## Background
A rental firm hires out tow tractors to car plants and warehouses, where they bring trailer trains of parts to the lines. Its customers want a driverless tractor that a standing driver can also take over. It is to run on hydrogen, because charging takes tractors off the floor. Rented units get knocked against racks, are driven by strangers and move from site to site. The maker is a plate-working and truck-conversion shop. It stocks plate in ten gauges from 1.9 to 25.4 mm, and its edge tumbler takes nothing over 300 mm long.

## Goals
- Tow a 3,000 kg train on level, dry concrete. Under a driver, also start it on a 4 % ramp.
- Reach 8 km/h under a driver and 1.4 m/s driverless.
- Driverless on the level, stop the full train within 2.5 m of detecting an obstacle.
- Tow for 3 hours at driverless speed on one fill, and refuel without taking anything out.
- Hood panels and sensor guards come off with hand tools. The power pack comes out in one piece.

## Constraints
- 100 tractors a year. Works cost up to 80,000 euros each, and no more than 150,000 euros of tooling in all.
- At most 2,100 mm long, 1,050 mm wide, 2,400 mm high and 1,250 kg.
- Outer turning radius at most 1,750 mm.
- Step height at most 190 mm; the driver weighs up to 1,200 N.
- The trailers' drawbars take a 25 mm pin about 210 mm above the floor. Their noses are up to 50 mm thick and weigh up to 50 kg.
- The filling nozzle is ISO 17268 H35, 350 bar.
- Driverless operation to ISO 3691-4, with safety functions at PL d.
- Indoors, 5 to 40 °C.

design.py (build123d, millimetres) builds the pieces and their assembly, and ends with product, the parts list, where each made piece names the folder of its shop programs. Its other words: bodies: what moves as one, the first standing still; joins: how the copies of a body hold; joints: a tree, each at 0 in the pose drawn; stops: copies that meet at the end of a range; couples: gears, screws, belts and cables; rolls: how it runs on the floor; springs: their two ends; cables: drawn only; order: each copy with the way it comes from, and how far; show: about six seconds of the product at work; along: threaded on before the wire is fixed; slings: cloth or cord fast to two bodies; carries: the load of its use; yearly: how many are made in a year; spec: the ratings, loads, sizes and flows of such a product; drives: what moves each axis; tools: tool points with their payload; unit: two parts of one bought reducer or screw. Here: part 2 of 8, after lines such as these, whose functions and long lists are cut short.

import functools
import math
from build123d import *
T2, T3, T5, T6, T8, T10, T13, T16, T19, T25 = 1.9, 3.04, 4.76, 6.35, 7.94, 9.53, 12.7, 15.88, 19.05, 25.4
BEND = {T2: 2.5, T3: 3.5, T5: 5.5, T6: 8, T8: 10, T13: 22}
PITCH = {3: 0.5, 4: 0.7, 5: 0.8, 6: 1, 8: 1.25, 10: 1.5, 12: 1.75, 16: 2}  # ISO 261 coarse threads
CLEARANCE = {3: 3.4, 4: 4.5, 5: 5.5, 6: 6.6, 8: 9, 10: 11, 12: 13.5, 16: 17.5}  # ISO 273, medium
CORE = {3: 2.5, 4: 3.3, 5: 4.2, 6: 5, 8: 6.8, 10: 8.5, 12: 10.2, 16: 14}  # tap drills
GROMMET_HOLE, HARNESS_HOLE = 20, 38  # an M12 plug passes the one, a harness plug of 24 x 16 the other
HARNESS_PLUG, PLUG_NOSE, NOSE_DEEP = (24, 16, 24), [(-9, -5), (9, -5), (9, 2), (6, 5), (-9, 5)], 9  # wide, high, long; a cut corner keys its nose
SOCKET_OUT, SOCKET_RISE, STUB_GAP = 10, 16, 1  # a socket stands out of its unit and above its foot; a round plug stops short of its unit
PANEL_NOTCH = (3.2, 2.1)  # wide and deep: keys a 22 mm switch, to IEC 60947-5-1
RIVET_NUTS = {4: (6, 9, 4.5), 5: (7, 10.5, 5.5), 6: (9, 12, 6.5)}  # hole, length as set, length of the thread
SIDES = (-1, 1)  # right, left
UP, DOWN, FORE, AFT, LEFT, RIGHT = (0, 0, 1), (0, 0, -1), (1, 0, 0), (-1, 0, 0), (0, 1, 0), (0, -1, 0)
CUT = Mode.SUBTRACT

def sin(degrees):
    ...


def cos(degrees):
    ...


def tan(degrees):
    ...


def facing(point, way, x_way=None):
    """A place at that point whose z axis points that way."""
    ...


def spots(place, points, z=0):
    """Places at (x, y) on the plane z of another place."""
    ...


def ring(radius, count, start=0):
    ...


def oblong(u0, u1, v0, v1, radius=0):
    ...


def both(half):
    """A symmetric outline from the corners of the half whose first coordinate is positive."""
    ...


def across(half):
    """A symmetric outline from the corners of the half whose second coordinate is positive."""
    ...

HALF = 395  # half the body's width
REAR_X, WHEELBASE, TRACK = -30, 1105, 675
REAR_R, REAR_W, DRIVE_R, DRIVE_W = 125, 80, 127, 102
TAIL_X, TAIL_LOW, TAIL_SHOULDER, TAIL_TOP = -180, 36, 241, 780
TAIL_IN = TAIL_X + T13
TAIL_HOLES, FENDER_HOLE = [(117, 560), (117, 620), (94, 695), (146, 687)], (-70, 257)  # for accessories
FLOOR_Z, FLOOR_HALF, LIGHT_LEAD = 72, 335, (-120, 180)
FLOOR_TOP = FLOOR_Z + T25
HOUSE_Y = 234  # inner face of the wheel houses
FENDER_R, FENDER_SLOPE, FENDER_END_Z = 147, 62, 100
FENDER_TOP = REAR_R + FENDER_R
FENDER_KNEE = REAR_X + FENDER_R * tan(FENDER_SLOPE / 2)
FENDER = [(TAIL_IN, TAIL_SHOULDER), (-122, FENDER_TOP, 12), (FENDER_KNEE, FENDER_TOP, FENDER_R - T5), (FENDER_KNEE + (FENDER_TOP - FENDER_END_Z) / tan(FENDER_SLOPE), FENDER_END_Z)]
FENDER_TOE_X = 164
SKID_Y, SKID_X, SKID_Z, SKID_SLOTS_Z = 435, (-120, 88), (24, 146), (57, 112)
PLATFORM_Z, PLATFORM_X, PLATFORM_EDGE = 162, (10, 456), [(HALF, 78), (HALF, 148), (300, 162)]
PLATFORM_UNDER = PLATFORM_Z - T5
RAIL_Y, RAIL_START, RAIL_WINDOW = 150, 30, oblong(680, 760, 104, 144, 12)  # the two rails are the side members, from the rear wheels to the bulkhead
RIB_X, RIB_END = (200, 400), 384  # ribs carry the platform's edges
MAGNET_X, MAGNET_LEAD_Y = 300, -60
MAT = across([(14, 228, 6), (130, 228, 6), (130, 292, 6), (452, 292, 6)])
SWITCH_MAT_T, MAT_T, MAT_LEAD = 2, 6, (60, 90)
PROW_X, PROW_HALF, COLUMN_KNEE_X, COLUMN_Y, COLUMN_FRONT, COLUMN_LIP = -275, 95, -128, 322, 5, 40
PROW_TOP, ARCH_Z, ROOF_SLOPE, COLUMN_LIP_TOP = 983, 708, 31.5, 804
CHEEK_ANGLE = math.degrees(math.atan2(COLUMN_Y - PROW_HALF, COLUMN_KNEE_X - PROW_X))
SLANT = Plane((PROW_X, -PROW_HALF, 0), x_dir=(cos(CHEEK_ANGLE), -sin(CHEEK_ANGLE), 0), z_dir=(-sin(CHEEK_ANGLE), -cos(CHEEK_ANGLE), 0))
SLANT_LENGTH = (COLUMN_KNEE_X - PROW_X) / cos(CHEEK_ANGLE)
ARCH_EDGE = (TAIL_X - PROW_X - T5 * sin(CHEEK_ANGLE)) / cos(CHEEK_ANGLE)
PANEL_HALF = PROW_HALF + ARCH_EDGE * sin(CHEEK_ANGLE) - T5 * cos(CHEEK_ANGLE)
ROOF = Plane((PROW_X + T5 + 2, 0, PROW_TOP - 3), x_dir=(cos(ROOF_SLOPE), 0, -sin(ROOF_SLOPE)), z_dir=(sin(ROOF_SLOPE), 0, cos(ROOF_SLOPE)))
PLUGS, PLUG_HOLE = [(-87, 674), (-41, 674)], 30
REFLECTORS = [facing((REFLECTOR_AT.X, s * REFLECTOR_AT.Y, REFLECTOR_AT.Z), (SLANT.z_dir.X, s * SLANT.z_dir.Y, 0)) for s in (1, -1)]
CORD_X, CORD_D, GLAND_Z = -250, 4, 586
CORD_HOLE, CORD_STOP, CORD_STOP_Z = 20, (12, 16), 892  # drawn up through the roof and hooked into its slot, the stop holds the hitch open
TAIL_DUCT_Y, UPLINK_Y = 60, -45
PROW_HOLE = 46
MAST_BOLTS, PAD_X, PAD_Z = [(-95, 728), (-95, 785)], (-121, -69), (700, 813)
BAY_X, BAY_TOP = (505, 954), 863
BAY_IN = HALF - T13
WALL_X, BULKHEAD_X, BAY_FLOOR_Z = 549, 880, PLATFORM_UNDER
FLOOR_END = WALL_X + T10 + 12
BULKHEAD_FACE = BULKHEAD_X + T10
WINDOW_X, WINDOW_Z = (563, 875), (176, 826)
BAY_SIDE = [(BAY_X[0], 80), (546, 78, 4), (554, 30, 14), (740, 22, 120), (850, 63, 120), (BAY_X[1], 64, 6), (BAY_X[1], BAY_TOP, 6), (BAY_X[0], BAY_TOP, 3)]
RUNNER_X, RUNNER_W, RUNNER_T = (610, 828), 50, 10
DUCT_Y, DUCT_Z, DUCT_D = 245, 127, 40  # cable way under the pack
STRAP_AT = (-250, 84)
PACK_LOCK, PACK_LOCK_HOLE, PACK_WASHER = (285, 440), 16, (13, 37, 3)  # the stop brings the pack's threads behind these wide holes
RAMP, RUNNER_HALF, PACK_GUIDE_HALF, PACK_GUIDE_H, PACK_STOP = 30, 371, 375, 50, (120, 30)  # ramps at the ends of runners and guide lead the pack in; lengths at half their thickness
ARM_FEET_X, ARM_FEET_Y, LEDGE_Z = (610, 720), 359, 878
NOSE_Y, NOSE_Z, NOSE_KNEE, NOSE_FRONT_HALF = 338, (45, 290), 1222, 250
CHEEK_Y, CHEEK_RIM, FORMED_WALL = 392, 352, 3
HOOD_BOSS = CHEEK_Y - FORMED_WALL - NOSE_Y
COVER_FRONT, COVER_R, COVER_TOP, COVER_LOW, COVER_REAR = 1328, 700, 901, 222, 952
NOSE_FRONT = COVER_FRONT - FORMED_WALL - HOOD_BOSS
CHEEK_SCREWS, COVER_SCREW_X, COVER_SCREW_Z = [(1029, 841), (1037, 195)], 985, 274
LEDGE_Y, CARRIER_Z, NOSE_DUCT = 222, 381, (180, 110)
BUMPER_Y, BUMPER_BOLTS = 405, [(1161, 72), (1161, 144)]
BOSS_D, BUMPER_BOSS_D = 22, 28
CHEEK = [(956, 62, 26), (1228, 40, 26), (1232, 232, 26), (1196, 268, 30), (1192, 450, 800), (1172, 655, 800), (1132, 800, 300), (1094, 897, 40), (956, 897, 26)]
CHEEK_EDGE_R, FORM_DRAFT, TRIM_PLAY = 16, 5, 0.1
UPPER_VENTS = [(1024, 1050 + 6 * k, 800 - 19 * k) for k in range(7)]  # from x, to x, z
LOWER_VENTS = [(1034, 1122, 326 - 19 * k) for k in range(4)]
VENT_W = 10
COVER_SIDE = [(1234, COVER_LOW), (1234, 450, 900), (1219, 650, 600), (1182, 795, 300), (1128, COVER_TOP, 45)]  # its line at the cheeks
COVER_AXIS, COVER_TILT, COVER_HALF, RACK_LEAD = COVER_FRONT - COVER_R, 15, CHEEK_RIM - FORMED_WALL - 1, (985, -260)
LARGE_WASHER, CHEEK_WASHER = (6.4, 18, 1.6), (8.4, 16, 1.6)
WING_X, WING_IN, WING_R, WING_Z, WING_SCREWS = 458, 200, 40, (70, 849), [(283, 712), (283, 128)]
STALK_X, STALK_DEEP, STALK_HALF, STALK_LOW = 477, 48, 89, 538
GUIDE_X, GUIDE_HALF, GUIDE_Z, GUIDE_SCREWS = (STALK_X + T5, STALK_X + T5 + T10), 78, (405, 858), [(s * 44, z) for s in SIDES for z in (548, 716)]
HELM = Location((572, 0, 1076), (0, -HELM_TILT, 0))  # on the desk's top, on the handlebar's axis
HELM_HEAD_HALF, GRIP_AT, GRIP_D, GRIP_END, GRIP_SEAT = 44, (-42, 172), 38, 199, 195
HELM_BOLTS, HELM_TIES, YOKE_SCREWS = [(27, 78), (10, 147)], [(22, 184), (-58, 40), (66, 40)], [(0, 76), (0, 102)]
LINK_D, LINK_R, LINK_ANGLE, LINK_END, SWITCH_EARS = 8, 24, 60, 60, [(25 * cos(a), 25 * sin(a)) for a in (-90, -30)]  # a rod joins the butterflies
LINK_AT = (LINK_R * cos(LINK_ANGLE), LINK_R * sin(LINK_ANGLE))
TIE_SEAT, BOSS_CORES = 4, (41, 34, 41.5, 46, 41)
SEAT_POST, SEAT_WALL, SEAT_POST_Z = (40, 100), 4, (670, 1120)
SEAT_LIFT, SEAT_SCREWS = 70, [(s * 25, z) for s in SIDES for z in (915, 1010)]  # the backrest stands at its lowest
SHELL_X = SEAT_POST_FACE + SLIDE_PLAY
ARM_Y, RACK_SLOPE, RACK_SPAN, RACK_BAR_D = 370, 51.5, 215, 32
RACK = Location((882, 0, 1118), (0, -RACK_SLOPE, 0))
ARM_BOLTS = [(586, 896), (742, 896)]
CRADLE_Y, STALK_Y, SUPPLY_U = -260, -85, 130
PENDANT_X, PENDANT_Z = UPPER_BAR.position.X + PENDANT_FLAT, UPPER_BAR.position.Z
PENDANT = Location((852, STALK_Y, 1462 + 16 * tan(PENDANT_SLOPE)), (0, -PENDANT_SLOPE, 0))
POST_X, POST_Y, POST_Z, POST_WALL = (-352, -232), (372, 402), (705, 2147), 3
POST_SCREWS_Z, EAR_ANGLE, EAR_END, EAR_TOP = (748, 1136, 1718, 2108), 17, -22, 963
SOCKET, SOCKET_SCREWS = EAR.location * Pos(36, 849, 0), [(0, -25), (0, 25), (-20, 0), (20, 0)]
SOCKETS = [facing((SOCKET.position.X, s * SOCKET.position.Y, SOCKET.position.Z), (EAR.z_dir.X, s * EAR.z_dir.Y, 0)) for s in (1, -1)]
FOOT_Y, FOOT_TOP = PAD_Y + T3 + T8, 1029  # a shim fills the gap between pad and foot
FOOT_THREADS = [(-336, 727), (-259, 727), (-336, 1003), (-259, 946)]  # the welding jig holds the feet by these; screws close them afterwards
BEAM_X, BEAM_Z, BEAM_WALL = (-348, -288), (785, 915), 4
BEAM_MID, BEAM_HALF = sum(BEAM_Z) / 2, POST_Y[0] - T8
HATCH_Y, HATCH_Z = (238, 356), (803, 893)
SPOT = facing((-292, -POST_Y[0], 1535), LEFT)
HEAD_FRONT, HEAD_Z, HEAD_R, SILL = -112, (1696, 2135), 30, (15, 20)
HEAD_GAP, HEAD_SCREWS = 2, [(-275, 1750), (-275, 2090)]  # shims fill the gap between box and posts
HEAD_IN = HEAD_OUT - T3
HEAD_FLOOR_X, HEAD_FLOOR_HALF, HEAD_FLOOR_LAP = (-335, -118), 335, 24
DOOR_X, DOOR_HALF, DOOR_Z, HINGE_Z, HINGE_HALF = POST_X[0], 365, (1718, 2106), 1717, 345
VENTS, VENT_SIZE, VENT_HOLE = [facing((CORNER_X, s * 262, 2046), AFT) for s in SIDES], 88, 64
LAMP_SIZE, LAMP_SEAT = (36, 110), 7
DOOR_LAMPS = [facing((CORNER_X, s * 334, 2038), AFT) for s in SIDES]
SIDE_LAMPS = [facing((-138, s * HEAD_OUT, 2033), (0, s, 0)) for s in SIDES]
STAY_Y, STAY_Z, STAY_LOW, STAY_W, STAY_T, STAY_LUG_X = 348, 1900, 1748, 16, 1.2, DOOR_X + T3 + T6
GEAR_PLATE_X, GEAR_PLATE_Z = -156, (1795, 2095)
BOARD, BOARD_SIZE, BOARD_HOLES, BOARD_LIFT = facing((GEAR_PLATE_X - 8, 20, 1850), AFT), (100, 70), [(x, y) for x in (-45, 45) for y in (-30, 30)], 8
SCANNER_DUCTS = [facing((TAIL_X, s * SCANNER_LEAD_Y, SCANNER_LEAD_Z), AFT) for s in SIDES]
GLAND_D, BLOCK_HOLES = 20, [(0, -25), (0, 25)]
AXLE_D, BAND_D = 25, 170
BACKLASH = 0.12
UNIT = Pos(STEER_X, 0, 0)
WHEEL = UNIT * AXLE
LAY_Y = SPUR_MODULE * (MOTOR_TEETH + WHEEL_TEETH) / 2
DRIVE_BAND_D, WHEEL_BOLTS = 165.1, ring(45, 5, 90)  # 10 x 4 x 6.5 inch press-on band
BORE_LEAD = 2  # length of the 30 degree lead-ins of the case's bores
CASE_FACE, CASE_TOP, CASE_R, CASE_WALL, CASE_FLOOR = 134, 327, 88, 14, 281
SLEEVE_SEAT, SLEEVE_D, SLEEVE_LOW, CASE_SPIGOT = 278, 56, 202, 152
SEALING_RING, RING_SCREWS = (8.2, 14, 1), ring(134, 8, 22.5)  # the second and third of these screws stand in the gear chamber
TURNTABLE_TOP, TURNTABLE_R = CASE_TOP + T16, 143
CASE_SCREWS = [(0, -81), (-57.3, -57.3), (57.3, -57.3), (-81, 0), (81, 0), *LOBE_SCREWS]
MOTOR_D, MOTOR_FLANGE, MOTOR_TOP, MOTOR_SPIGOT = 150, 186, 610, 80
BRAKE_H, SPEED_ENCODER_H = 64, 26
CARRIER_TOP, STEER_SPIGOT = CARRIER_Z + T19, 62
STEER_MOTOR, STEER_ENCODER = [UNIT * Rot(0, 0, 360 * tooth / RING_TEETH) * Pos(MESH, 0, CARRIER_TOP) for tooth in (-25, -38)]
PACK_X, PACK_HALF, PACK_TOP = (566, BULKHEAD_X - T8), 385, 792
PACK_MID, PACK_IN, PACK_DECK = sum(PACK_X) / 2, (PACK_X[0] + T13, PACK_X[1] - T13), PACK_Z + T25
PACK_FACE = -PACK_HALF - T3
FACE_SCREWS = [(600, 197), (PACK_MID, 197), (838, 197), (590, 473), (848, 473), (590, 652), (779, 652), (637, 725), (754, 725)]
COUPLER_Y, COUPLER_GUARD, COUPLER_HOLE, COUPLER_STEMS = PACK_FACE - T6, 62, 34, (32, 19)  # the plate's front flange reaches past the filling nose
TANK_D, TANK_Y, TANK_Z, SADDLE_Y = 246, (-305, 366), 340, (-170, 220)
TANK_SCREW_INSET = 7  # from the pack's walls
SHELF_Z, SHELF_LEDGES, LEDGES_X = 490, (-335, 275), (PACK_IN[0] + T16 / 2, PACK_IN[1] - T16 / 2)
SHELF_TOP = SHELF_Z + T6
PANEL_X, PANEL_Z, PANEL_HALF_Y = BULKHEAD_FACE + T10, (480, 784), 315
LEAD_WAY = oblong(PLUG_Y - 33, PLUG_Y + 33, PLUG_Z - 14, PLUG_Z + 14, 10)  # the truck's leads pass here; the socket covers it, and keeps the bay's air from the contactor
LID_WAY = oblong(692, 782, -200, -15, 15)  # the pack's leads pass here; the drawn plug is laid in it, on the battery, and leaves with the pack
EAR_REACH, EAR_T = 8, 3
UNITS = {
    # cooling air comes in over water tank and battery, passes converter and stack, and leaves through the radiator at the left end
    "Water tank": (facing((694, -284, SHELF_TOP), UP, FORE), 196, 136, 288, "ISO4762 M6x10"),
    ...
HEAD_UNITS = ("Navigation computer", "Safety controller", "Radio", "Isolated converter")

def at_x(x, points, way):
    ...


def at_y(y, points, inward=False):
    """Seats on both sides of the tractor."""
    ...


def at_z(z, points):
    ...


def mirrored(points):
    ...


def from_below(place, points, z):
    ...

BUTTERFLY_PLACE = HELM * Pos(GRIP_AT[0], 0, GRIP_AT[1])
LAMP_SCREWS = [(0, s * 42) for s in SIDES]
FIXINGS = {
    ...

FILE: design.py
    "handlebar ties": ("ISO4762 M5x12", [HELM * facing((u, TIE_SEAT, w), LEFT) for u, w in HELM_TIES]),
    "handlebar clamp": ("ISO4762 M5x25", [HELM * facing((u, TIE_SEAT, w), LEFT) for u, w in HELM_BOLTS]),
    "yoke": ("ISO4762 M8x25", [HELM * facing((u, -T13, w), RIGHT) for u, w in YOKE_SCREWS]),
    "travel switch": ("ISO7380 M4x8", [BUTTERFLY_PLACE * facing((u, 3, w), LEFT) for u, w in SWITCH_EARS]),
    "butterflies": ("ISO4762 M4x20", [BUTTERFLY_PLACE * seat for seat in at_y(LINK_END + 14, [LINK_AT])]),
    "grips": ("ISO7380 M6x16", [BUTTERFLY_PLACE * seat for seat in at_y(GRIP_SEAT + LARGE_WASHER[2], [(0, 0)])]),
    "backrest post": ("ISO4762 M10x16", at_x(TAIL_IN + SEAT_WALL, [(0, 695), (0, 755)], FORE)),
    "backrest shell": ("ISO10642 M8x30", at_x(SHELL_X + T6, SEAT_SCREWS, FORE)),
    "arm feet": ("ISO4762 M8x60", at_z(LEDGE_Z + 30, [(x, s * ARM_FEET_Y) for x in ARM_FEET_X for s in SIDES])),
    "arms": ("ISO7380 M8x20", at_y(ARM_Y + T8, ARM_BOLTS)),
    "rack bars": ("ISO7380 M8x20", [RACK * facing((u, s * (ARM_Y + T8), 0), (0, s, 0)) for s in SIDES for u in (0, RACK_SPAN)]),
    "rack plate": ("ISO7380 M6x16", spots(RACK, [(u, CRADLE_Y + s * 60) for u in (0, RACK_SPAN) for s in SIDES], RACK_BAR_D / 2 + T5)),
    "cradle": ("ISO7380 M4x8", spots(RACK, [(u, CRADLE_Y) for u in (52, 226)], RACK_BAR_D / 2 + T5 + 4)),
    "pendant arm": ("ISO7380 M6x16", at_x(PENDANT_X + T6, [(STALK_Y + s * 11, PENDANT_Z) for s in SIDES], FORE)),
    "pendant": ("ISO7380 M6x16", [PENDANT * Pos(0, 0, T6)]),
    "mast": ("ISO4762 M16x30", at_y(FOOT_Y + 3, MAST_BOLTS)),
    "foot threads": ("ISO7380 M4x6", at_y(BEAM_HALF, FOOT_THREADS, True)),
    "post covers rear": ("ISO7380 M6x16", at_x(POST_X[0] - T3, mirrored([(sum(POST_Y) / 2 - 1, z) for z in POST_SCREWS_Z]), AFT)),
    "post covers side": ("ISO7380 M6x16", at_y(POST_Y[1] + T3, [(POST_X[1] - 13, z) for z in POST_SCREWS_Z[:3]])),
    "service sockets": ("ISO7380 M4x12", [seat for place in SOCKETS for seat in spots(place, SOCKET_SCREWS, 3)]),
    "beam cover": ("ISO7380 M6x16", at_z(BEAM_Z[1] + T3, [(sum(BEAM_X) / 2, y) for y in (-320, -200, -80, 80, 200, 320)]) + from_below(Location(), [(BEAM_X[0] + 18, y) for y in (-325, 0, 325)], BEAM_Z[0] - T3)),
    "beam hatch": ("ISO7380 M5x16", at_x(BEAM_X[0] - T3 - T2, [(y, z) for y in (HATCH_Y[0] + 10, HATCH_Y[1] - 14) for z in (HATCH_Z[0] + 10, HATCH_Z[1] - 10)], AFT)),
    "spot lamp": ("ISO7380 M6x16", spots(SPOT, [(-37, 0), (37, 0)], 4)),
    "head brackets": ("ISO7380 M6x16", at_y(POST_Y[0] - T3, [(sum(POST_X) / 2 + s * 36, HEAD_Z[0] - 34) for s in SIDES], True)),
    "head box": ("ISO7380 M6x20", at_y(HEAD_IN, HEAD_SCREWS, True)),
    "head floor": ("ISO7380 M4x12", from_below(Location(), [(x, y) for x in (HEAD_FLOOR_X[0] + 12, HEAD_FLOOR_X[1] - 14) for y in (-300, 0, 300)], HEAD_Z[0] - T2)),
    "hinge on sill": ("ISO7380 M4x8", at_x(DOOR_X - 1.2, [(y, HINGE_Z - 11) for y in (-300, -100, 100, 300)], AFT)),
    "hinge on door": ("ISO7380 M4x10", at_x(DOOR_X - 1.2, [(y, HINGE_Z + 11) for y in (-270, -90, 90, 270)], AFT)),
    "stay on door": ("ISO7380 M4x6", at_x(STAY_LUG_X + STAY_T, [(STAY_Y, STAY_Z)], FORE)),
    "stay on box": ("ISO7380 M4x10", at_x(GEAR_PLATE_X - STAY_T, [(STAY_Y, STAY_Z)], AFT)),
    "vents": ("ISO7380 M4x16", [seat for place in VENTS for seat in spots(place, [(-38, 38), (38, -38)], 7)]),
    "door lamps": ("ISO7380 M4x16", [seat for place in DOOR_LAMPS for seat in spots(place, LAMP_SCREWS, LAMP_SEAT)]),
    "side lamps": ("ISO7380 M4x16", [seat for place in SIDE_LAMPS for seat in spots(place, LAMP_SCREWS, LAMP_SEAT)]),
    "lamp board": ("ISO4762 M3x14", spots(BOARD, BOARD_HOLES, 1.6)),
    "controller panel": ("ISO4762 M8x20", at_x(PANEL_X, mirrored([(302, 500), (302, 768)]), FORE)),
    "carrier": ("ISO4762 M12x40", at_z(CARRIER_TOP, [(x, s * LEDGE_Y) for x in (990, 1160, 1210) for s in SIDES])),
    "wheel": ("ISO4017 M12x30", from_below(WHEEL, WHEEL_BOLTS, -30)),
    "wheel shaft end": ("ISO4017 M12x25", [WHEEL * Pos(0, 0, 149)]),
    "case cover": ("ISO4762 M6x20", spots(WHEEL, ring(84, 8, 22.5), 144)),
    "sleeve": ("ISO4762 M6x12", spots(UNIT * Pos(0, LAY_Y, 0), ring(36, 4, 45), SLEEVE_SEAT + 6)),
    "turntable": ("ISO10642 M8x30", spots(UNIT, CASE_SCREWS, TURNTABLE_TOP)),
    "slewing ring below": ("ISO4762 M8x30", from_below(UNIT, [RING_SCREWS[0], *RING_SCREWS[3:]], CASE_TOP)),
    "slewing ring in oil": ("ISO4762 M8x30", from_below(UNIT, RING_SCREWS[1:3], CASE_TOP - SEALING_RING[2])),
    "slewing ring above": ("ISO4762 M8x35", spots(UNIT, ring(109, 8, 22.5), CARRIER_TOP)),
    "traction motor": ("ISO4762 M8x25", spots(UNIT, [*ring(84, 2, 67.5), *ring(84, 2, 112.5)], TURNTABLE_TOP + 12 + SEALING_RING[2])),
    "motor pinion": ("ISO7380 M6x12", from_below(UNIT, [(0, 0)], 288)),
    "brake": ("ISO4762 M6x80", spots(UNIT, ring(66, 3, 60), MOTOR_TOP + BRAKE_H)),
    "speed encoder": ("ISO7380 M4x8", spots(UNIT, [(-35, 0), (35, 0)], MOTOR_TOP + BRAKE_H + 3)),
    "steering motor": ("ISO4762 M8x25", spots(STEER_MOTOR, ring(53, 4, 45), 10)),
    "steering encoder": ("ISO4762 M6x20", spots(STEER_ENCODER, ring(41, 4, 45), 10)),
    "steering pinion": ("ISO7380 M6x12", from_below(STEER_MOTOR, [(0, 0)], -54)),
    "encoder pinion": ("ISO7380 M6x12", from_below(STEER_ENCODER, [(0, 0)], -54)),
    "pack face": ("ISO7380 M5x10", [facing((x, PACK_FACE, z), RIGHT) for x, z in FACE_SCREWS]),
    "pack lid": ("ISO7380 M6x12", at_z(PACK_TOP + T3, [(x, s * 300) for x in (PACK_X[0] + T13 / 2, PACK_X[1] - T13 / 2) for s in SIDES])),
    "pack lock": ("ISO4017 M12x35", at_x(BULKHEAD_FACE + PACK_WASHER[2], mirrored([PACK_LOCK]), FORE)),
    "pack shelf": ("ISO4762 M6x16", at_z(SHELF_TOP, [(x, y) for x in LEDGES_X for y in SHELF_LEDGES])),
    "tank clamps": ("ISO4762 M6x70", at_z(TANK_Z + 60, [(x, y) for y in SADDLE_Y for x in (PACK_IN[0] + TANK_SCREW_INSET, PACK_IN[1] - TANK_SCREW_INSET)])),
    "coupler plate": ("ISO7380 M8x20", [facing((x, COUPLER_Y, z), RIGHT) for x, z in ((802, 664), (844, 664), (844, 574))]),
    **{name: (screw, spots(place, [(s * (length / 2 + EAR_REACH), 0) for s in SIDES], EAR_T)) for name, (place, length, _, _, screw) in UNITS.items()},
}

# Walls thinner than a screw's diameter have rivet nuts: the thickness that the screws clamp, and the walls, right before left
POSTS, CORNERS = ("Post right-1", "Post left-1"), ("Corner plate right-1", "Corner plate left-1")
NUTTED = {
    "column front": (T3, "Column right-1", "Column left-1"),
    **{name: (T3, *POSTS) for name in ("post covers rear", "post covers side", "head brackets")},
    "head box": (T3 + HEAD_GAP, *POSTS),
    "spot lamp": (4, POSTS[0]),
    "beam cover": (T3, "Crossbeam-1"),
    "beam hatch": (T3 + T2, "Crossbeam-1"),
    "service sockets": (3, "Post cover right-1", "Post cover left-1"),
    "head floor": (T2, "Head skin-1"),
    "side lamps": (LAMP_SEAT, "Head side-1", "Head side-2"),
    **{name: (EAR_T, "Gear plate-1") for name in HEAD_UNITS},
    "stay on box": (STAY_T, "Gear plate-1"),
    "hinge on door": (1.2, "Head door-1"),
    "vents": (7, *CORNERS),
    "door lamps": (LAMP_SEAT, *CORNERS),
}


def nutted(d):
    return [name for name in NUTTED if size_of(FIXINGS[name][0])[0] == d]


# ---------------------------------------------------------------- sketches and features

VIEWS = {"x": Plane.YZ, "y": Plane.XZ, "z": Plane.XY}  # corners are (y, z), (x, z) and (x, y)


def outline(corners):
    """A sketch through corners (u, v) or (u, v, radius)."""
    ends = []
    for before, corner, after in zip([corners[-1], *corners], corners, [*corners[1:], corners[0]]):
        p = Vector(*corner[:2])
        if len(corner) < 3 or not corner[2]:
            ends.append((p, None, p))
            continue
        a, b = (Vector(*before[:2]) - p).normalized(), (Vector(*after[:2]) - p).normalized()
        half = a.get_angle(b) / 2
        ends.append((p + a * (corner[2] / tan(half)), p + (a + b).normalized() * (corner[2] / sin(half) - corner[2]), p + b * (corner[2] / tan(half))))
    with BuildSketch() as sketch:
        with BuildLine():
            for (start, middle, end), following in zip(ends, [*ends[1:], ends[0]]):
                if middle is not None:
                    ThreePointArc(start, middle, end)
                if (following[0] - end).length > 1e-5:
                    Line(end, following[0])
        make_face()
    return sketch.sketch


def shifted(corners, by, closed=True):
    """The corners moved to the left of their path; radii follow."""
    moved = []
    for k, corner in enumerate(corners):
        p = Vector(*corner[:2])
        a = (p - Vector(*corners[k - 1][:2])).normalized() if closed or k else None
        b = (Vector(*corners[(k + 1) % len(corners)][:2]) - p).normalized() if closed or k < len(corners) - 1 else None
        a, b = (b if a is None else a), (a if b is None else b)
        q = p + Vector(-a.Y - b.Y, a.X + b.X) * (by / (1 + a.dot(b)))
        radius = corner[2] if len(corner) > 2 else 0
        moved.append((q.X, q.Y, radius and max(radius - by * math.copysign(1, a.cross(b).Z), 0.5)))
    return moved


def prism(view, corners, start, end, mode=Mode.ADD):
    """Extrudes an outline along x, y, z or a plane's normal, from start to end."""
    plane, low = VIEWS[view] if isinstance(view, str) else view, -max(start, end) if view == "y" else min(start, end)
    extrude(plane.offset(low) * outline(corners), abs(end - start), dir=plane.z_dir, mode=mode)


def block(x0, x1, y0, y1, z0, z1, radius=0, mode=Mode.ADD):
    prism("z", oblong(x0, x1, y0, y1, radius), z0, z1, mode)


def rods(view, centres, d, start, end, mode=Mode.ADD):
    """Round bars, or holes, at centres in that view."""
    plane, middle = VIEWS[view] if isinstance(view, str) else view, (start + end) / (-2 if view == "y" else 2)
    with Locations(*spots(plane.location, centres, middle)):
        Cylinder(d / 2, abs(end - start), mode=mode)


def spin(corners, place=Location(), mode=Mode.ADD):
    """Revolves an outline of (radius, z) about the z axis of a place."""
    plane = Plane(place)
    revolve(place * (Plane.XZ * outline(corners)), Axis(plane.origin, plane.z_dir), mode=mode)


def bent(path, t):
    """The path of one face of a bent sheet, with its radii. The metal lies to its left, or to its right if t is negative; a third number is an inside radius."""
    face = [path[0]]
    for a, b, c in zip(path, path[1:], path[2:]):
        turn = (b[0] - a[0]) * (c[1] - b[1]) - (b[1] - a[1]) * (c[0] - b[0])
        face.append((*b[:2], (b[2] if len(b) > 2 else BEND[abs(t)]) + abs(t) * (turn * t > 0)))
    return [*face, path[-1]]


def fold(view, path, t, start, end):
    """Extrudes the section of a bent sheet."""
    face = bent(path, t)
    prism(view, [*face, *reversed(shifted(face, t, closed=False))], start, end)


def flange(a, b, out, rise, t, length, angle=90):
    """Bends a flange toward rise from the edge a to b of a sheet, whose metal lies on the rise side of that edge."""
    a, b, out = Vector(a), Vector(b), Vector(out).normalized()
    plane, corner = Plane(a, x_dir=out, z_dir=out.cross(Vector(rise))), (BEND[t] + t) * tan(angle / 2)
    fold(plane, [(-t, 0), (corner, 0), (corner + length * cos(angle), length * sin(angle))], t, 0, (b - a).dot(plane.z_dir))


def drafted(plane, corners, height, draft):
    """A body that rises from an anticlockwise outline and leans in by its draft."""
    extrude(plane * outline(corners), height, dir=plane.z_dir, taper=draft)


def contour(steps, edge, inside=False):
    """The line (radius, z) of a turned piece from steps (diameter, from z, to z), with its lead-in chamfers."""
    line, out = [], -1 if inside else 1
    for k, (d, z0, z1) in enumerate(steps):
        for z, way, other in ((z0, 1, k - 1), (z1, -1, k + 1)):
            drop = out * (d - steps[other][0]) / 2 * (steps[other][2] - steps[other][1] > 3.5) if 0 <= other < len(steps) else 9
            size = min(edge, drop / 2) if drop > 0 and z1 - z0 > 2 * edge and drop >= 1 else 0
            line += ([(d / 2 - out * size, z), (d / 2, z + way * size)][::way] if size else [(d / 2, z)])
    return line


def turned(steps, bores=(), edge=0.8):
    """Revolves a piece about z from its outside steps and the steps of its bore."""
    inner = contour(bores, edge, True) if bores else [(0, steps[0][1]), (0, steps[-1][2])]
    spin([*contour(steps, edge), *reversed(inner)])


def gear_outline(module, teeth, backlash):
    """Involute teeth of 20 degrees; one is centred on +x."""
    pitch = module * teeth / 2
    base, tip, root = pitch * cos(20), pitch + module, pitch - 1.25 * module

    def half(radius):
        roll = math.acos(min(base / radius, 1))
        return math.degrees((math.pi * module / 2 - backlash) / (2 * pitch) + tan(20) - math.radians(20) - math.tan(roll) + roll)

    def at(radius, angle):
        return (radius * cos(angle), radius * sin(angle))

    foot = max(base, root)
    radii, edges = (foot, 0.6 * foot + 0.4 * tip, tip), []
    for k in range(teeth):
        mid = 360 * k / teeth
        edges += [Edge.make_three_point_arc(*[at(r, mid + s * half(r)) for r in radii]) for s in SIDES]
        edges += [Edge.make_line(at(root, mid + s * half(foot)), at(foot, mid + s * half(foot))) for s in SIDES if foot > root]
        edges += [Edge.make_line(at(tip, mid - half(tip)), at(tip, mid + half(tip))), Edge.make_line(at(root, mid + half(foot)), at(root, mid + 360 / teeth - half(foot)))]
    return Face(Wire(edges))


def cut_teeth(module, teeth, z0, z1):
    """Cuts the tooth gaps into a blank."""
    gaps = Face(Wire.make_circle(module * (teeth / 2 + 2)), [gear_outline(module, teeth, BACKLASH).outer_wire()])
    extrude(Pos(0, 0, z0) * gaps, z1 - z0, dir=UP, mode=CUT)


def size_of(screw):
    d, length = screw.split("M")[-1].split("x")
    return int(d), int(length)


def seats_of(name, place):
    return [place.inverse() * seat for seat in FIXINGS[name][1]]


def sink(seats, d, depth, above=0):
    with Locations(*[seat * Pos(0, 0, (above - depth) / 2) for seat in seats]):
        Cylinder(d / 2, depth + above, mode=CUT)


def lead_in(mouth, d, size=0.8):
    spin([(0, 0), (0, -size), (d / 2, -size), (d / 2 + size, 0)], mouth, CUT)


def taper_in(mouth, d):
    """The 30 degree lead-in of a bore that takes a seal or a bearing."""
    spin([(0, 0), (0, -BORE_LEAD), (d / 2, -BORE_LEAD), (d / 2 + BORE_LEAD * tan(30), 0)], mouth, CUT)


def reamed(mouths, d, depth):
    """Blind reamed holes; the drill goes a little deeper and leaves its point."""
    for mouth in mouths:
        spin([(0, 0), (0, -depth - 0.5 - 0.3 * (d - 0.2)), (d / 2 - 0.1, -depth - 0.5), (d / 2 - 0.1, -depth), (d / 2, -depth), (d / 2, 0)], mouth, CUT)


def clear(*names, place=Location()):
    """Clearance holes for those fixings, in a piece that stands at place."""
    for name in names:
        d, length = size_of(FIXINGS[name][0])
        sink(seats_of(name, place), CLEARANCE[d], length + 4)
        if FIXINGS[name][0].startswith("ISO10642"):
            with Locations(*seats_of(name, place)):
                Cone(0, 1.125 * d, 1.125 * d, align=(Align.CENTER, Align.CENTER, Align.MAX), mode=CUT)


def tap(*names, place=Location(), through=0):
    """Tapped holes for those fixings: right through a wall that ends that far past the tip, or blind."""
    for name in names:
        d, length = size_of(FIXINGS[name][0])
        sink(seats_of(name, place), d, length + (through or math.ceil(2 * PITCH[d])))
        if not through:
            sink(seats_of(name, place), CORE[d], length + 2 * math.ceil(2 * PITCH[d]))


def nut_seats(name):
    """Where a fixing's rivet nuts lie flush in their wall."""
    return [seat * Pos(0, 0, -NUTTED[name][0]) for seat in FIXINGS[name][1]]

def nut_holes(*names, place=Location()):
    """Countersunk holes for the rivet nuts of those fixings."""
    for name in names:
        hole, mouths = RIVET_NUTS[size_of(FIXINGS[name][0])[0]][0], [place.inverse() * seat for seat in nut_seats(name)]
        sink(mouths, hole, 6)
        for mouth in mouths:
            lead_in(mouth, hole)


def make_rivet_nut(d):
    hole, length, thread = RIVET_NUTS[d]
    with BuildPart() as part:  # without the collar that folds behind the wall
        spin([(d / 2, -length), (hole / 2, -length), (hole / 2, -0.8), (hole / 2 + 0.8, 0), (CLEARANCE[d] / 2, 0), (CLEARANCE[d] / 2, thread - length), (d / 2, thread - length)])
    return part.part


def threads(name, place, grip):
    """The tapped holes that a bought unit has for a fixing."""
    d, length = size_of(FIXINGS[name][0])
    return [{"male": False, "d": d, "pitch": PITCH[d], "from": [round(v, 3) for v in (seat * Pos(0, 0, -grip)).position], "to": [round(v, 3) for v in (seat * Pos(0, 0, -length - 2 * PITCH[d])).position]}
            for seat in seats_of(name, place)]


def other_hand(part):
    return mirror(part, Plane.XZ)


@functools.cache
def make_screw(screw):
    """ISO 4762 cap, ISO 7380 button, ISO 10642 countersunk or ISO 4017 hexagon head."""
    kind, (d, length) = screw.split()[0], size_of(screw)
    key = {3: 2.5, 4: 3, 5: 4, 6: 5, 8: 6, 10: 8, 12: 10, 16: 14}[d]
    shank = [(0, -length), (d / 2 - 0.5, -length), (d / 2, 0.5 - length)]
    with BuildPart() as part:
        if kind == "ISO4762":
            head, top = {3: 5.5, 4: 7, 5: 8.5, 6: 10, 8: 13, 10: 16, 12: 18, 16: 24}[d] / 2, d
            spin([*shank, (d / 2, 0), (head, 0), (head, 0.9 * d), (head - 0.1 * d, top), (0, top)])
        elif kind == "ISO7380":
            head, top, key = {3: 5.7, 4: 7.6, 5: 9.5, 6: 10.5, 8: 14, 10: 17.5}[d] / 2, 0.55 * d, 0.64 * d
            spin([*shank, (d / 2, 0), (head, 0), (head, 0.1 * d), (0.7 * head, top, 0.45 * d), (0, top)])
        elif kind == "ISO10642":
            top, key = 0, 0.64 * d
            spin([*shank, (d / 2, -0.62 * d), (1.12 * d, 0), (0, 0)])
        else:
            spin([*shank, (d / 2, 0), (0, 0)])
            prism("z", ring({8: 13, 10: 16, 12: 18}[d] / 2 / cos(30), 6), 0, {8: 5.3, 10: 6.4, 12: 7.5}[d])
        if kind != "ISO4017":
            prism("z", ring(key / 2 / cos(30), 6), top - 0.35 * d, top, CUT)
    return part.part


def washer(bore, outside, thick):
    with BuildPart() as part:
        spin(oblong(bore / 2, outside / 2, 0, thick))
    return part.part


def slotted_shim(side, slot, thick):
    with BuildPart() as part:
        block(-side / 2, side / 2, -side / 2, side / 2, 0, thick, 2)
        block(-slot / 2, side, -slot / 2, slot / 2, 0, thick, slot / 2 - 0.01, CUT)
    return part.part


def push_in_body(hole, panel, deep):
    """The body of a panel switch, with a key for the panel's notch and two sprung arms whose barbs catch behind the panel."""
    r = hole / 2 - 0.1
    rods("z", [(0, 0)], 2 * r, -deep, 0)
    block(0.1 - PANEL_NOTCH[0] / 2, PANEL_NOTCH[0] / 2 - 0.1, 0, r + PANEL_NOTCH[1] - 0.1, -panel - 2, 0)
    for s in SIDES:
        block(*sorted((s * (r - 3.5), s * (r + 1))), -3.5, 3.5, -panel - 18, -panel, mode=CUT)
        prism("y", [(s * (r + out), -panel - down) for out, down in ((-1.5, 19), (-0.3, 19), (-0.3, 6), (0.55, 1), (0.55, 0.05), (-1.5, 0.05))], -2.5, 2.5)


def keyed_holes(view, centres, hole, start, end, mode):
    """Holes for panel switches, each with its notch."""
    rods(view, centres, hole, start, end, mode)
    for u, v in centres:
        prism(view, oblong(u - PANEL_NOTCH[0] / 2, u + PANEL_NOTCH[0] / 2, v, v + hole / 2 + PANEL_NOTCH[1]), start, end, mode)


def rubber_plug(corners, wall):
    """Fills an opening in a wall that lies under z = 0, with a lip on each side."""
    prism("z", corners, -wall, 0)
    for z0, z1 in ((-wall - 1.5, -wall), (0, 1.5)):
        prism("z", shifted(corners, -4), z0, z1)


def make_lid_trim():
    with BuildPart() as part:
        rubber_plug(LID_WAY, T3)
        prism("z", shifted(LID_WAY, 1.5), -T3 - 2, 2, CUT)
    return part.part


def make_harness_plug():
    """Its latch drops into a groove of the socket."""
    wide, high, long = HARNESS_PLUG
    with BuildPart() as part:
        block(-wide / 2, wide / 2, -high / 2, high / 2, 0, long, 3)
        prism("z", PLUG_NOSE, -NOSE_DEEP, 0)
        prism("x", [(high / 2 + up, z) for up, z in ((0, long), (2.5, long), (2.5, -7), (0.5, -7), (-0.55, -5), (-0.55, -4.05), (1, -4.05), (1, long - 6), (0, long - 6))], -3, 3)
    return part.part


def harness_socket(face):
    wide, high, _ = HARNESS_PLUG
    prism(Plane(face), oblong(-wide / 2, wide / 2, -high / 2, high / 2), -SOCKET_OUT - 6, 0)
    prism(Plane(face), shifted(PLUG_NOSE, -0.1), -NOSE_DEEP - 0.2, 0, CUT)
    prism(Plane(face), oblong(-4, 4, high / 2 - 0.8, high / 2), -7.5, -4, CUT)


def round_plug(thread, outside, deep, long):
    with BuildPart() as part:  # its coupling nut is drawn as one with it, and its coded insert is left off
        spin([(thread / 2, 0), (outside / 2, 0), (outside / 2, deep + 4), (outside / 2 - 1, deep + 4), (outside / 2 - 1, 0.7 * long), (0.3 * outside, long), (0, long), (0, deep), (thread / 2, deep)])
    return part.part


def stubs(ports, plug):
    """The threaded sockets that round plugs screw onto."""
    for port in ports:
        rods(Plane(port), [(0, 0)], plug[0], -2, STUB_GAP + plug[2])


def stub_threads(ports, plug):
    return [{"male": True, "d": plug[0], "pitch": 1, "from": [round(v, 3) for v in port.position], "to": [round(v, 3) for v in (port * Pos(0, 0, STUB_GAP + plug[2])).position]} for port in ports]


def make_grommet(wall, hole=GROMMET_HOLE):
    r = hole / 2
    with BuildPart() as part:
        spin([(r - 2.8, -wall - 2.5), (r + 1.5, -wall - 2.5, 1), (r + 1.5, -wall), (r, -wall), (r, 0), (r + 3, 0), (r + 3, 2.5, 1.5), (r - 2.8, 2.5)])
    return part.part


def nut(d, flats, height):
    with BuildPart() as part:
        prism("z", ring(flats / 2 / cos(30), 6), 0, height)
        rods("z", [(0, 0)], d, 0, height, CUT)
    return part.part


# ---------------------------------------------------------------- chassis weldment


def make_floor_plate():
    with BuildPart() as part:
        prism("z", across([(TAIL_IN, HOUSE_Y + T13), (178, HOUSE_Y + T13, 15), (178, FLOOR_HALF, 10), (FLOOR_END, FLOOR_HALF)]), FLOOR_Z, FLOOR_TOP)
        rods("z", [(LIGHT_LEAD[0], s * LIGHT_LEAD[1]) for s in SIDES], 30, FLOOR_Z, FLOOR_TOP, CUT)
        rods("z", [(MAGNET_X, MAGNET_LEAD_Y)], 30, FLOOR_Z, FLOOR_TOP, CUT)
        tap("Magnet sensor", through=T25)
    return part.part


def make_tail_plate():
    with BuildPart() as part:
        prism("x", both([(7, 62, 6), (7, TAIL_LOW), (HALF, TAIL_LOW, 8), (HALF, TAIL_SHOULDER, 3), (PANEL_HALF, TAIL_SHOULDER), (PANEL_HALF, TAIL_TOP)]), TAIL_X, TAIL_IN)
        prism("x", oblong(-52, 0, 614, 664, 4), TAIL_X, TAIL_IN, CUT)  # inspection window
        rods("x", [(0, GLAND_Z)], GLAND_D, TAIL_X, TAIL_IN, CUT)
        rods("x", [(s * 55, 118) for s in SIDES], 14, TAIL_X, TAIL_IN, CUT)
        rods("x", mirrored(TAIL_HOLES), 7, TAIL_X, TAIL_IN, CUT)
        sink(SCANNER_DUCTS, GROMMET_HOLE, T13)
        clear("junction box")
        tap("hitch", "stop blocks", "hitch guard", "scanner trays", "scanner guards", "backrest post", "tail lights", "Network switch", through=T13)
    return part.part


def make_wheel_house():
    under = shifted(bent(FENDER, -T5), -T5, closed=False)
    with BuildPart() as part:
        prism("y", [(TAIL_IN, FLOOR_TOP), (TAIL_IN, under[0][1] - 2), *under[1:3], (under[3][0] + (under[3][1] - FLOOR_TOP) / tan(FENDER_SLOPE), FLOOR_TOP)], 0, T13)
        rods("y", [(REAR_X, REAR_R)], AXLE_D, 0, T13, CUT)
        tap("axle keepers", place=Pos(0, HOUSE_Y, 0), through=T13)
    return part.part


def make_fender():
    with BuildPart() as part:
        fold("y", FENDER, -T5, 0, HALF - T10 - HOUSE_Y)
    return part.part


def make_fender_side():
    with BuildPart() as part:
        toe = (FENDER_TOE_X, FENDER_TOP - (FENDER_TOE_X - FENDER_KNEE) * tan(FENDER_SLOPE), 40)
        prism("y", [(TAIL_IN, TAIL_LOW), *bent(FENDER, -T5)[:3], toe, (FENDER_TOE_X, TAIL_LOW, 14)], 0, T10)
        rods("y", [(REAR_X, REAR_R)], AXLE_D, 0, T10, CUT)
        rods("y", [FENDER_HOLE], 7, 0, T10, CUT)
        tap("fender lights", place=Pos(0, HALF - T10, 0), through=T10)
    return part.part


def make_side_guard_right():
    (x0, x1), (z0, z1), rake = SKID_X, SKID_Z, 32
    reach = SKID_Y - HALF
    with BuildPart() as part:
        prism("y", oblong(x0, x1, z0, z1), -SKID_Y, T5 - SKID_Y)
        flange((x0 + 1, -SKID_Y, z1), (x1 - 1, -SKID_Y, z1), UP, LEFT, T5, (reach - T5 * cos(55)) / sin(55), 55)
        flange((x1, -SKID_Y, z0), (x1, -SKID_Y, z1 - 1), FORE, LEFT, T5, reach)
        flange((x0, -SKID_Y, z0), (x0, -SKID_Y, z1 - 1), AFT, LEFT, T5, (reach - T5 * cos(rake)) / sin(rake), rake)
        rear = Plane((x0 - (BEND[T5] + T5) * tan(rake / 2), -SKID_Y, 0), x_dir=(cos(rake), -sin(rake), 0), z_dir=(-sin(rake), -cos(rake), 0))
        for z in SKID_SLOTS_Z:
            prism(rear, oblong(-61, -18, z - 13, z + 13, 12.9), -T5, 0, CUT)
    return part.part


def make_side_guard_left():
    return other_hand(make_side_guard_right())


def make_platform_rail():
    """Lies on the floor plate, passes through the bay's wall and runs on under the bay's floor."""
    with BuildPart() as part:
        prism("y", [(RAIL_START, FLOOR_TOP), (FLOOR_END + 1, FLOOR_TOP), (FLOOR_END + 1, FLOOR_Z, 4), (BULKHEAD_X, FLOOR_Z), (BULKHEAD_X, PLATFORM_UNDER), (RAIL_START, PLATFORM_UNDER)], -T19 / 2, T19 / 2)
        prism("y", RAIL_WINDOW, -T19, T19, CUT)  # cable way
        tap("platform", place=Pos(0, RAIL_Y, 0))
    return part.part


def make_step_rib():
    edge, knee = shifted(bent(both(PLATFORM_EDGE), T5), T5, closed=False)[1:3]
    top, rail = edge[1] + (knee[1] - edge[1]) * (edge[0] - RIB_END) / (edge[0] - knee[0]), RAIL_Y + T19 / 2
    with BuildPart() as part:
        prism("x", [(rail, FLOOR_TOP), (FLOOR_HALF, FLOOR_TOP), (RIB_END, top - 20, 6), (RIB_END, top), knee, (rail, PLATFORM_UNDER)], -T13 / 2, T13 / 2)
        rods("x", WING_SCREWS[1:], 24, -T13, T13, CUT)  # reaches the wing's lower screw
    return part.part


def make_column_right():
    knee_z = PROW_TOP - (COLUMN_KNEE_X - PROW_X) * tan(ROOF_SLOPE)
    with BuildPart() as part:
        fold("z", [(PROW_X, 0), (PROW_X, -PROW_HALF), (COLUMN_KNEE_X, -COLUMN_Y), (COLUMN_FRONT, -COLUMN_Y), (COLUMN_FRONT, COLUMN_LIP - COLUMN_Y)], T5, TAIL_SHOULDER + 0.3, PROW_TOP)
        block(PROW_X - 1, PROW_X + 15, -PROW_HALF - 8, 1, 0, ARCH_Z, mode=CUT)
        prism(SLANT, [(0, 0), (0, ARCH_Z), (14, ARCH_Z), (ARCH_EDGE, ARCH_Z - 48, 30), (ARCH_EDGE, 0)], -T5 - 1, 1, CUT)  # arch
        prism(SLANT, [(ARCH_EDGE + 24, TAIL_SHOULDER), (SLANT_LENGTH - 14, FENDER_TOP), (SLANT_LENGTH, FENDER_TOP), (SLANT_LENGTH, TAIL_SHOULDER)], -T5 - 1, 1, CUT)
        block(COLUMN_KNEE_X, COLUMN_FRONT + 1, -COLUMN_Y - 1, 0, 0, FENDER_TOP, mode=CUT)
        prism(SLANT, [(10, PROW_TOP), (SLANT_LENGTH - 10, knee_z + 3), (SLANT_LENGTH, knee_z + 3), (SLANT_LENGTH, PROW_TOP)], -T5 - 1, 1, CUT)  # top edge
        prism("y", [(COLUMN_KNEE_X, knee_z + 3), (COLUMN_KNEE_X + 8, knee_z + 3), (-8, 822), (-8, COLUMN_LIP_TOP), (10, COLUMN_LIP_TOP), (10, PROW_TOP), (COLUMN_KNEE_X, PROW_TOP)], -COLUMN_Y - 1, 0, CUT)
        rods("x", [(UPLINK_Y, BEAM_MID)], PROW_HOLE, PROW_X, PROW_X + T5, CUT)  # cable way to the mast
        rods("y", PLUGS, PLUG_HOLE, -COLUMN_Y, T5 - COLUMN_Y, CUT)
        rods("y", MAST_BOLTS, 20, -COLUMN_Y, T5 - COLUMN_Y, CUT)
        nut_holes("column front")
        tap("reflectors", through=T5)
    return part.part


def make_column_left():
    return other_hand(make_column_right())


def make_column_roof():
    def along(x):
        return (x - ROOF.origin.X) / cos(ROOF_SLOPE)

    inset = T5 * tan((90 - CHEEK_ANGLE) / 2)
    with BuildPart() as part:
        prism(ROOF, across([(0, PROW_HALF - inset, 8), (along(COLUMN_KNEE_X + T5 * tan(CHEEK_ANGLE / 2) + 2), COLUMN_Y - T5, 10), (along(COLUMN_FRONT - 1), COLUMN_Y - T5, 3)]), -T3, 0)
        prism(ROOF, oblong(along(TAIL_IN - 2), along(TAIL_IN + SEAT_POST[0] + 4), -SEAT_POST[1] / 2 - 2, SEAT_POST[1] / 2 + 2, 3), -T3, 0, CUT)
        cord, half = along(CORD_X) + 1, CORD_D / 2 + 1.5
        rods(ROOF, [(cord, 0)], CORD_HOLE, -T3, 0, CUT)
        prism(ROOF, oblong(cord - half, cord + half, 0, 26, half - 0.01), -T3, 0, CUT)  # the cord's stop hooks in here
    return part.part


def mast_plate(t, hole):
    with BuildPart() as part:
        prism("y", oblong(*PAD_X, *PAD_Z, 6), 0, t)
        rods("y", MAST_BOLTS, hole, 0, t, CUT)
    return part.part


def make_mast_pad():
    return mast_plate(T16, 16)


def make_mast_shim():
    """Takes up what welding leaves between pad and foot; its gauge is chosen at assembly."""
    return mast_plate(T3, CLEARANCE[16])


def make_bay_wall():
    with BuildPart() as part:
        prism("x", oblong(-BAY_IN, BAY_IN, FLOOR_TOP, BAY_TOP - T13), WALL_X, WALL_X + T10)
        rods("x", [(y, DUCT_Z) for y in (TAIL_DUCT_Y, DUCT_Y)], DUCT_D, WALL_X, WALL_X + T10, CUT)
        for y in (-RAIL_Y, RAIL_Y):
            block(WALL_X, WALL_X + T10, y - T19 / 2 - 0.2, y + T19 / 2 + 0.2, FLOOR_TOP, PLATFORM_UNDER, mode=CUT)
        tap("knee panel", through=T10)
    return part.part


def make_bulkhead():
    with BuildPart() as part:
        prism("x", oblong(-BAY_IN, BAY_IN, 66, BAY_TOP - T13), BULKHEAD_X, BULKHEAD_FACE)
        rods("x", [(DUCT_Y, DUCT_Z)], DUCT_D, BULKHEAD_X, BULKHEAD_FACE, CUT)
        prism("x", LEAD_WAY, BULKHEAD_X, BULKHEAD_FACE, CUT)
        rods("x", mirrored([PACK_LOCK]), PACK_LOCK_HOLE, BULKHEAD_X, BULKHEAD_FACE, CUT)
        tap("controller panel", "antistatic strap", "Cable clamp", "Battery socket", through=T10)
    return part.part


def make_pack_guide():
    """The pack slides in along it, and is drawn against it."""
    ramp = T8 / 2 / tan(RAMP)
    with BuildPart() as part:
        prism("z", across([(BULKHEAD_X - T8, PACK_GUIDE_HALF - ramp), (BULKHEAD_X, PACK_GUIDE_HALF + ramp)]), PACK_LOCK[1] - PACK_GUIDE_H / 2, PACK_LOCK[1] + PACK_GUIDE_H / 2)
        rods("x", mirrored([PACK_LOCK]), PACK_LOCK_HOLE, BULKHEAD_X - T8, BULKHEAD_X, CUT)
    return part.part


def make_pack_stop():
    """Stands on the sill of the left window."""
    (long, high), sill = PACK_STOP, WINDOW_Z[0]
    with BuildPart() as part:
        prism("y", [(PACK_MID - long / 2, sill), (PACK_MID + long / 2, sill), (PACK_MID + long / 2, sill + high, 6), (PACK_MID - long / 2, sill + high, 6)], PACK_HALF, PACK_HALF + T10)
    return part.part


def make_bay_floor():
    with BuildPart() as part:
        block(WALL_X + T10, BULKHEAD_X, -BAY_IN, BAY_IN, BAY_FLOOR_Z, BAY_FLOOR_Z + T13)
        tap("runners", through=T13)
    return part.part


def make_bay_side():
    (x0, x1), (z0, z1) = WINDOW_X, WINDOW_Z
    with BuildPart() as part:
        prism("y", BAY_SIDE, 0, T13)
        prism("y", [(x0, z0, 2), (x1, z0, 2), (x1, z1, 22), (x0, z1, 12)], 0, T13, CUT)
        rods("y", [(784, 112)], 38, 0, T13, CUT)  # lifting hole
        rods("y", [(540, 100)], 14, 0, T13, CUT)
    return part.part


def make_bay_top():
    with BuildPart() as part:
        prism("z", across([(BAY_X[0] + 26, STALK_HALF + 4, 3), (BAY_X[0], STALK_HALF + 4), (BAY_X[0], BAY_IN), (BAY_X[1] - 4, BAY_IN)]), BAY_TOP - T13, BAY_TOP)
        block(WALL_X + 40, BULKHEAD_X - 20, -310, 310, BAY_TOP - T13, BAY_TOP, 20, CUT)
        tap("arm feet", through=T13)
    return part.part


def make_nose_skirt():
    with BuildPart() as part:
        fold("z", across([(BULKHEAD_FACE, NOSE_Y), (NOSE_KNEE, NOSE_Y), (NOSE_FRONT, NOSE_FRONT_HALF)]), -T13, *NOSE_Z)
        rods("x", [NOSE_DUCT], 30, NOSE_FRONT - T13, NOSE_FRONT, CUT)  # cable way to the bumper
    return part.part


def make_carrier_ledge():
    with BuildPart() as part:
        prism("y", [(BULKHEAD_FACE, 170), (NOSE_FRONT - T13, 170), (NOSE_FRONT - T13, CARRIER_Z), (BULKHEAD_FACE, CARRIER_Z)], -T19 / 2, T19 / 2)
        tap("carrier", place=Pos(0, LEDGE_Y, 0))
    return part.part


def make_hood_ear():
    top, (x, z) = COVER_TOP - FORMED_WALL, CHEEK_SCREWS[0]
    with BuildPart() as part:
        prism("y", [(BULKHEAD_FACE, 802), (x - 30, 802), (x + 24, z - 22, 10), (x + 24, z + 18, 8), (COVER_SCREW_X + 20, z + 22), (COVER_SCREW_X + 18, top, 3), (COVER_SCREW_X - 18, top, 3), (COVER_SCREW_X - 18, z + 2, 6), (BULKHEAD_FACE, z + 2)], -T13 / 2, T13 / 2)
        tap("cover top", place=Pos(0, NOSE_Y - T13 / 2, 0))
    return part.part


def boss(length, d=BOSS_D, thread=8):
    """A weld boss, tapped at its free end."""
    depth = 2.5 * thread + 2
    with BuildPart() as part:
        rods("z", [(0, 0)], d, 0, length)
        rods("z", [(0, 0)], thread, length - depth, length, CUT)
        rods("z", [(0, 0)], CORE[thread], length - depth - 4, length, CUT)
    return part.part


def make_wing_boss():
    return boss(WALL_X - WING_X - T5)


def make_console_boss():
    return boss(WALL_X - STALK_X - T5)


def make_guide_boss():
    return boss(WALL_X - GUIDE_X[1])


def make_hood_boss():
    return boss(HOOD_BOSS)


def make_bumper_boss():
    return boss(BUMPER_Y - T6 - NOSE_Y, BUMPER_BOSS_D, 12)


# ---------------------------------------------------------------- platform, column front, runners


def make_platform():
    with BuildPart() as part:
        fold("x", both(PLATFORM_EDGE), T5, *PLATFORM_X)
        for s in SIDES:
            block(0, 130, s * (HOUSE_Y - 3), s * 400, 0, 200, mode=CUT)
            prism("y", [(120, 137), (133, 137), (FENDER_TOE_X + 3, 76), (120, 76)], s * 380, s * 400, CUT)
        rods("z", [MAT_LEAD], 12, PLATFORM_UNDER, PLATFORM_Z, CUT)
        clear("platform")
    return part.part


def make_switch_mat():
    with BuildPart() as part:
        prism("z", MAT, PLATFORM_Z, PLATFORM_Z + SWITCH_MAT_T)
        sink(FIXINGS["platform"][1], 18, 0, SWITCH_MAT_T)  # it stays on the platform when that is unscrewed
    return part.part


def make_mat():
    with BuildPart() as part:
        prism("z", MAT, PLATFORM_Z + SWITCH_MAT_T, PLATFORM_Z + SWITCH_MAT_T + MAT_T)
    return part.part


def make_column_front():
    with BuildPart() as part:
        prism("x", both([(HOUSE_Y - 3, PLATFORM_Z - 10, 3), (HOUSE_Y - 3, FENDER_TOP + 1, 3), (COLUMN_Y - 10, FENDER_TOP + 1, 3), (COLUMN_Y - 10, 812, 5)]), COLUMN_FRONT, COLUMN_FRONT + T3)
        clear("column front")
    return part.part


def make_runner():
    ramp = RUNNER_T / 2 / tan(RAMP)
    with BuildPart() as part:
        prism("x", both([(RUNNER_HALF + ramp, 0), (RUNNER_HALF - ramp, RUNNER_T)]), -RUNNER_W / 2, RUNNER_W / 2)
        clear("runners", place=Pos(RUNNER_X[0], 0, BAY_FLOOR_Z + T13))
    return part.part


def make_reflector():
    with BuildPart() as part:
        with BuildSketch():
            Ellipse(50, 22)
        extrude(amount=7)
        fillet(part.edges().group_by(Axis.Z)[-1], 4)
        clear("reflectors", place=REFLECTORS[0])
        sink(seats_of("reflectors", REFLECTORS[0]), 8.4, 0, 3)
    return part.part


def make_antistatic_strap():
    (y, z), thick = STRAP_AT, 3.5
    face = [(BULKHEAD_X, z + 14), (BULKHEAD_X, 0.5, 40), (BULKHEAD_X - 70, 0.5)]
    with BuildPart() as part:
        prism("y", [*face, *reversed(shifted(face, -thick, closed=False))], y - 13, y + 13)
        clear("antistatic strap")
    return part.part


def make_hole_plug():
    with BuildPart() as part:
        spin([(0, -T5 - 2.5), (PLUG_HOLE / 2 + 1.5, -T5 - 2.5, 1), (PLUG_HOLE / 2 + 1.5, -T5), (PLUG_HOLE / 2, -T5), (PLUG_HOLE / 2, 0), (21, 0), (20, 4, 2), (11, 4, 1), (10, -3), (0, -3)])
    return part.part


# ---------------------------------------------------------------- hood, lid and bumper


def cheek_body(wall, past=0):
    """The right cheek's outer body, or the room inside it, which runs past its rim."""
    rim, depth = Plane.XZ.offset(CHEEK_RIM - past), CHEEK_Y - CHEEK_RIM - wall + past
    with BuildPart() as body:
        drafted(rim, shifted(CHEEK, wall - past * tan(FORM_DRAFT)), depth, FORM_DRAFT)
        fillet(body.edges().group_by(Axis.Y)[0], CHEEK_EDGE_R - wall)
    return body.part


def make_cheek_right():
    with BuildPart() as part:
        add(cheek_body(0))
        add(cheek_body(FORMED_WALL, 1), mode=CUT)
        for x0, x1, z in UPPER_VENTS + LOWER_VENTS:
            prism("y", oblong(x0, x1, z - VENT_W / 2, z + VENT_W / 2, VENT_W / 2 - 0.01), -CHEEK_Y, -CHEEK_RIM - 20, CUT)
        rods("y", BUMPER_BOLTS, BUMPER_BOSS_D + 4, -CHEEK_Y, -CHEEK_RIM - 20, CUT)
        clear("cheeks")
    return part.part


def make_cheek_left():
    return other_hand(make_cheek_right())


def cover_body(wall):
    """The nose cover's side line, swept about an upright axis."""
    line = [(math.hypot(c[0] - COVER_AXIS, CHEEK_RIM), *c[1:]) for c in COVER_SIDE]
    line = [(r + COVER_R - line[0][0], *rest) for r, *rest in line]
    with BuildPart() as body:
        spin([*shifted([(COVER_R, 0), *line[1:], (0, COVER_TOP)], wall, closed=False), (0, 0)], Pos(COVER_AXIS, 0, 0) * Rot(0, 0, 180))
    return body.part
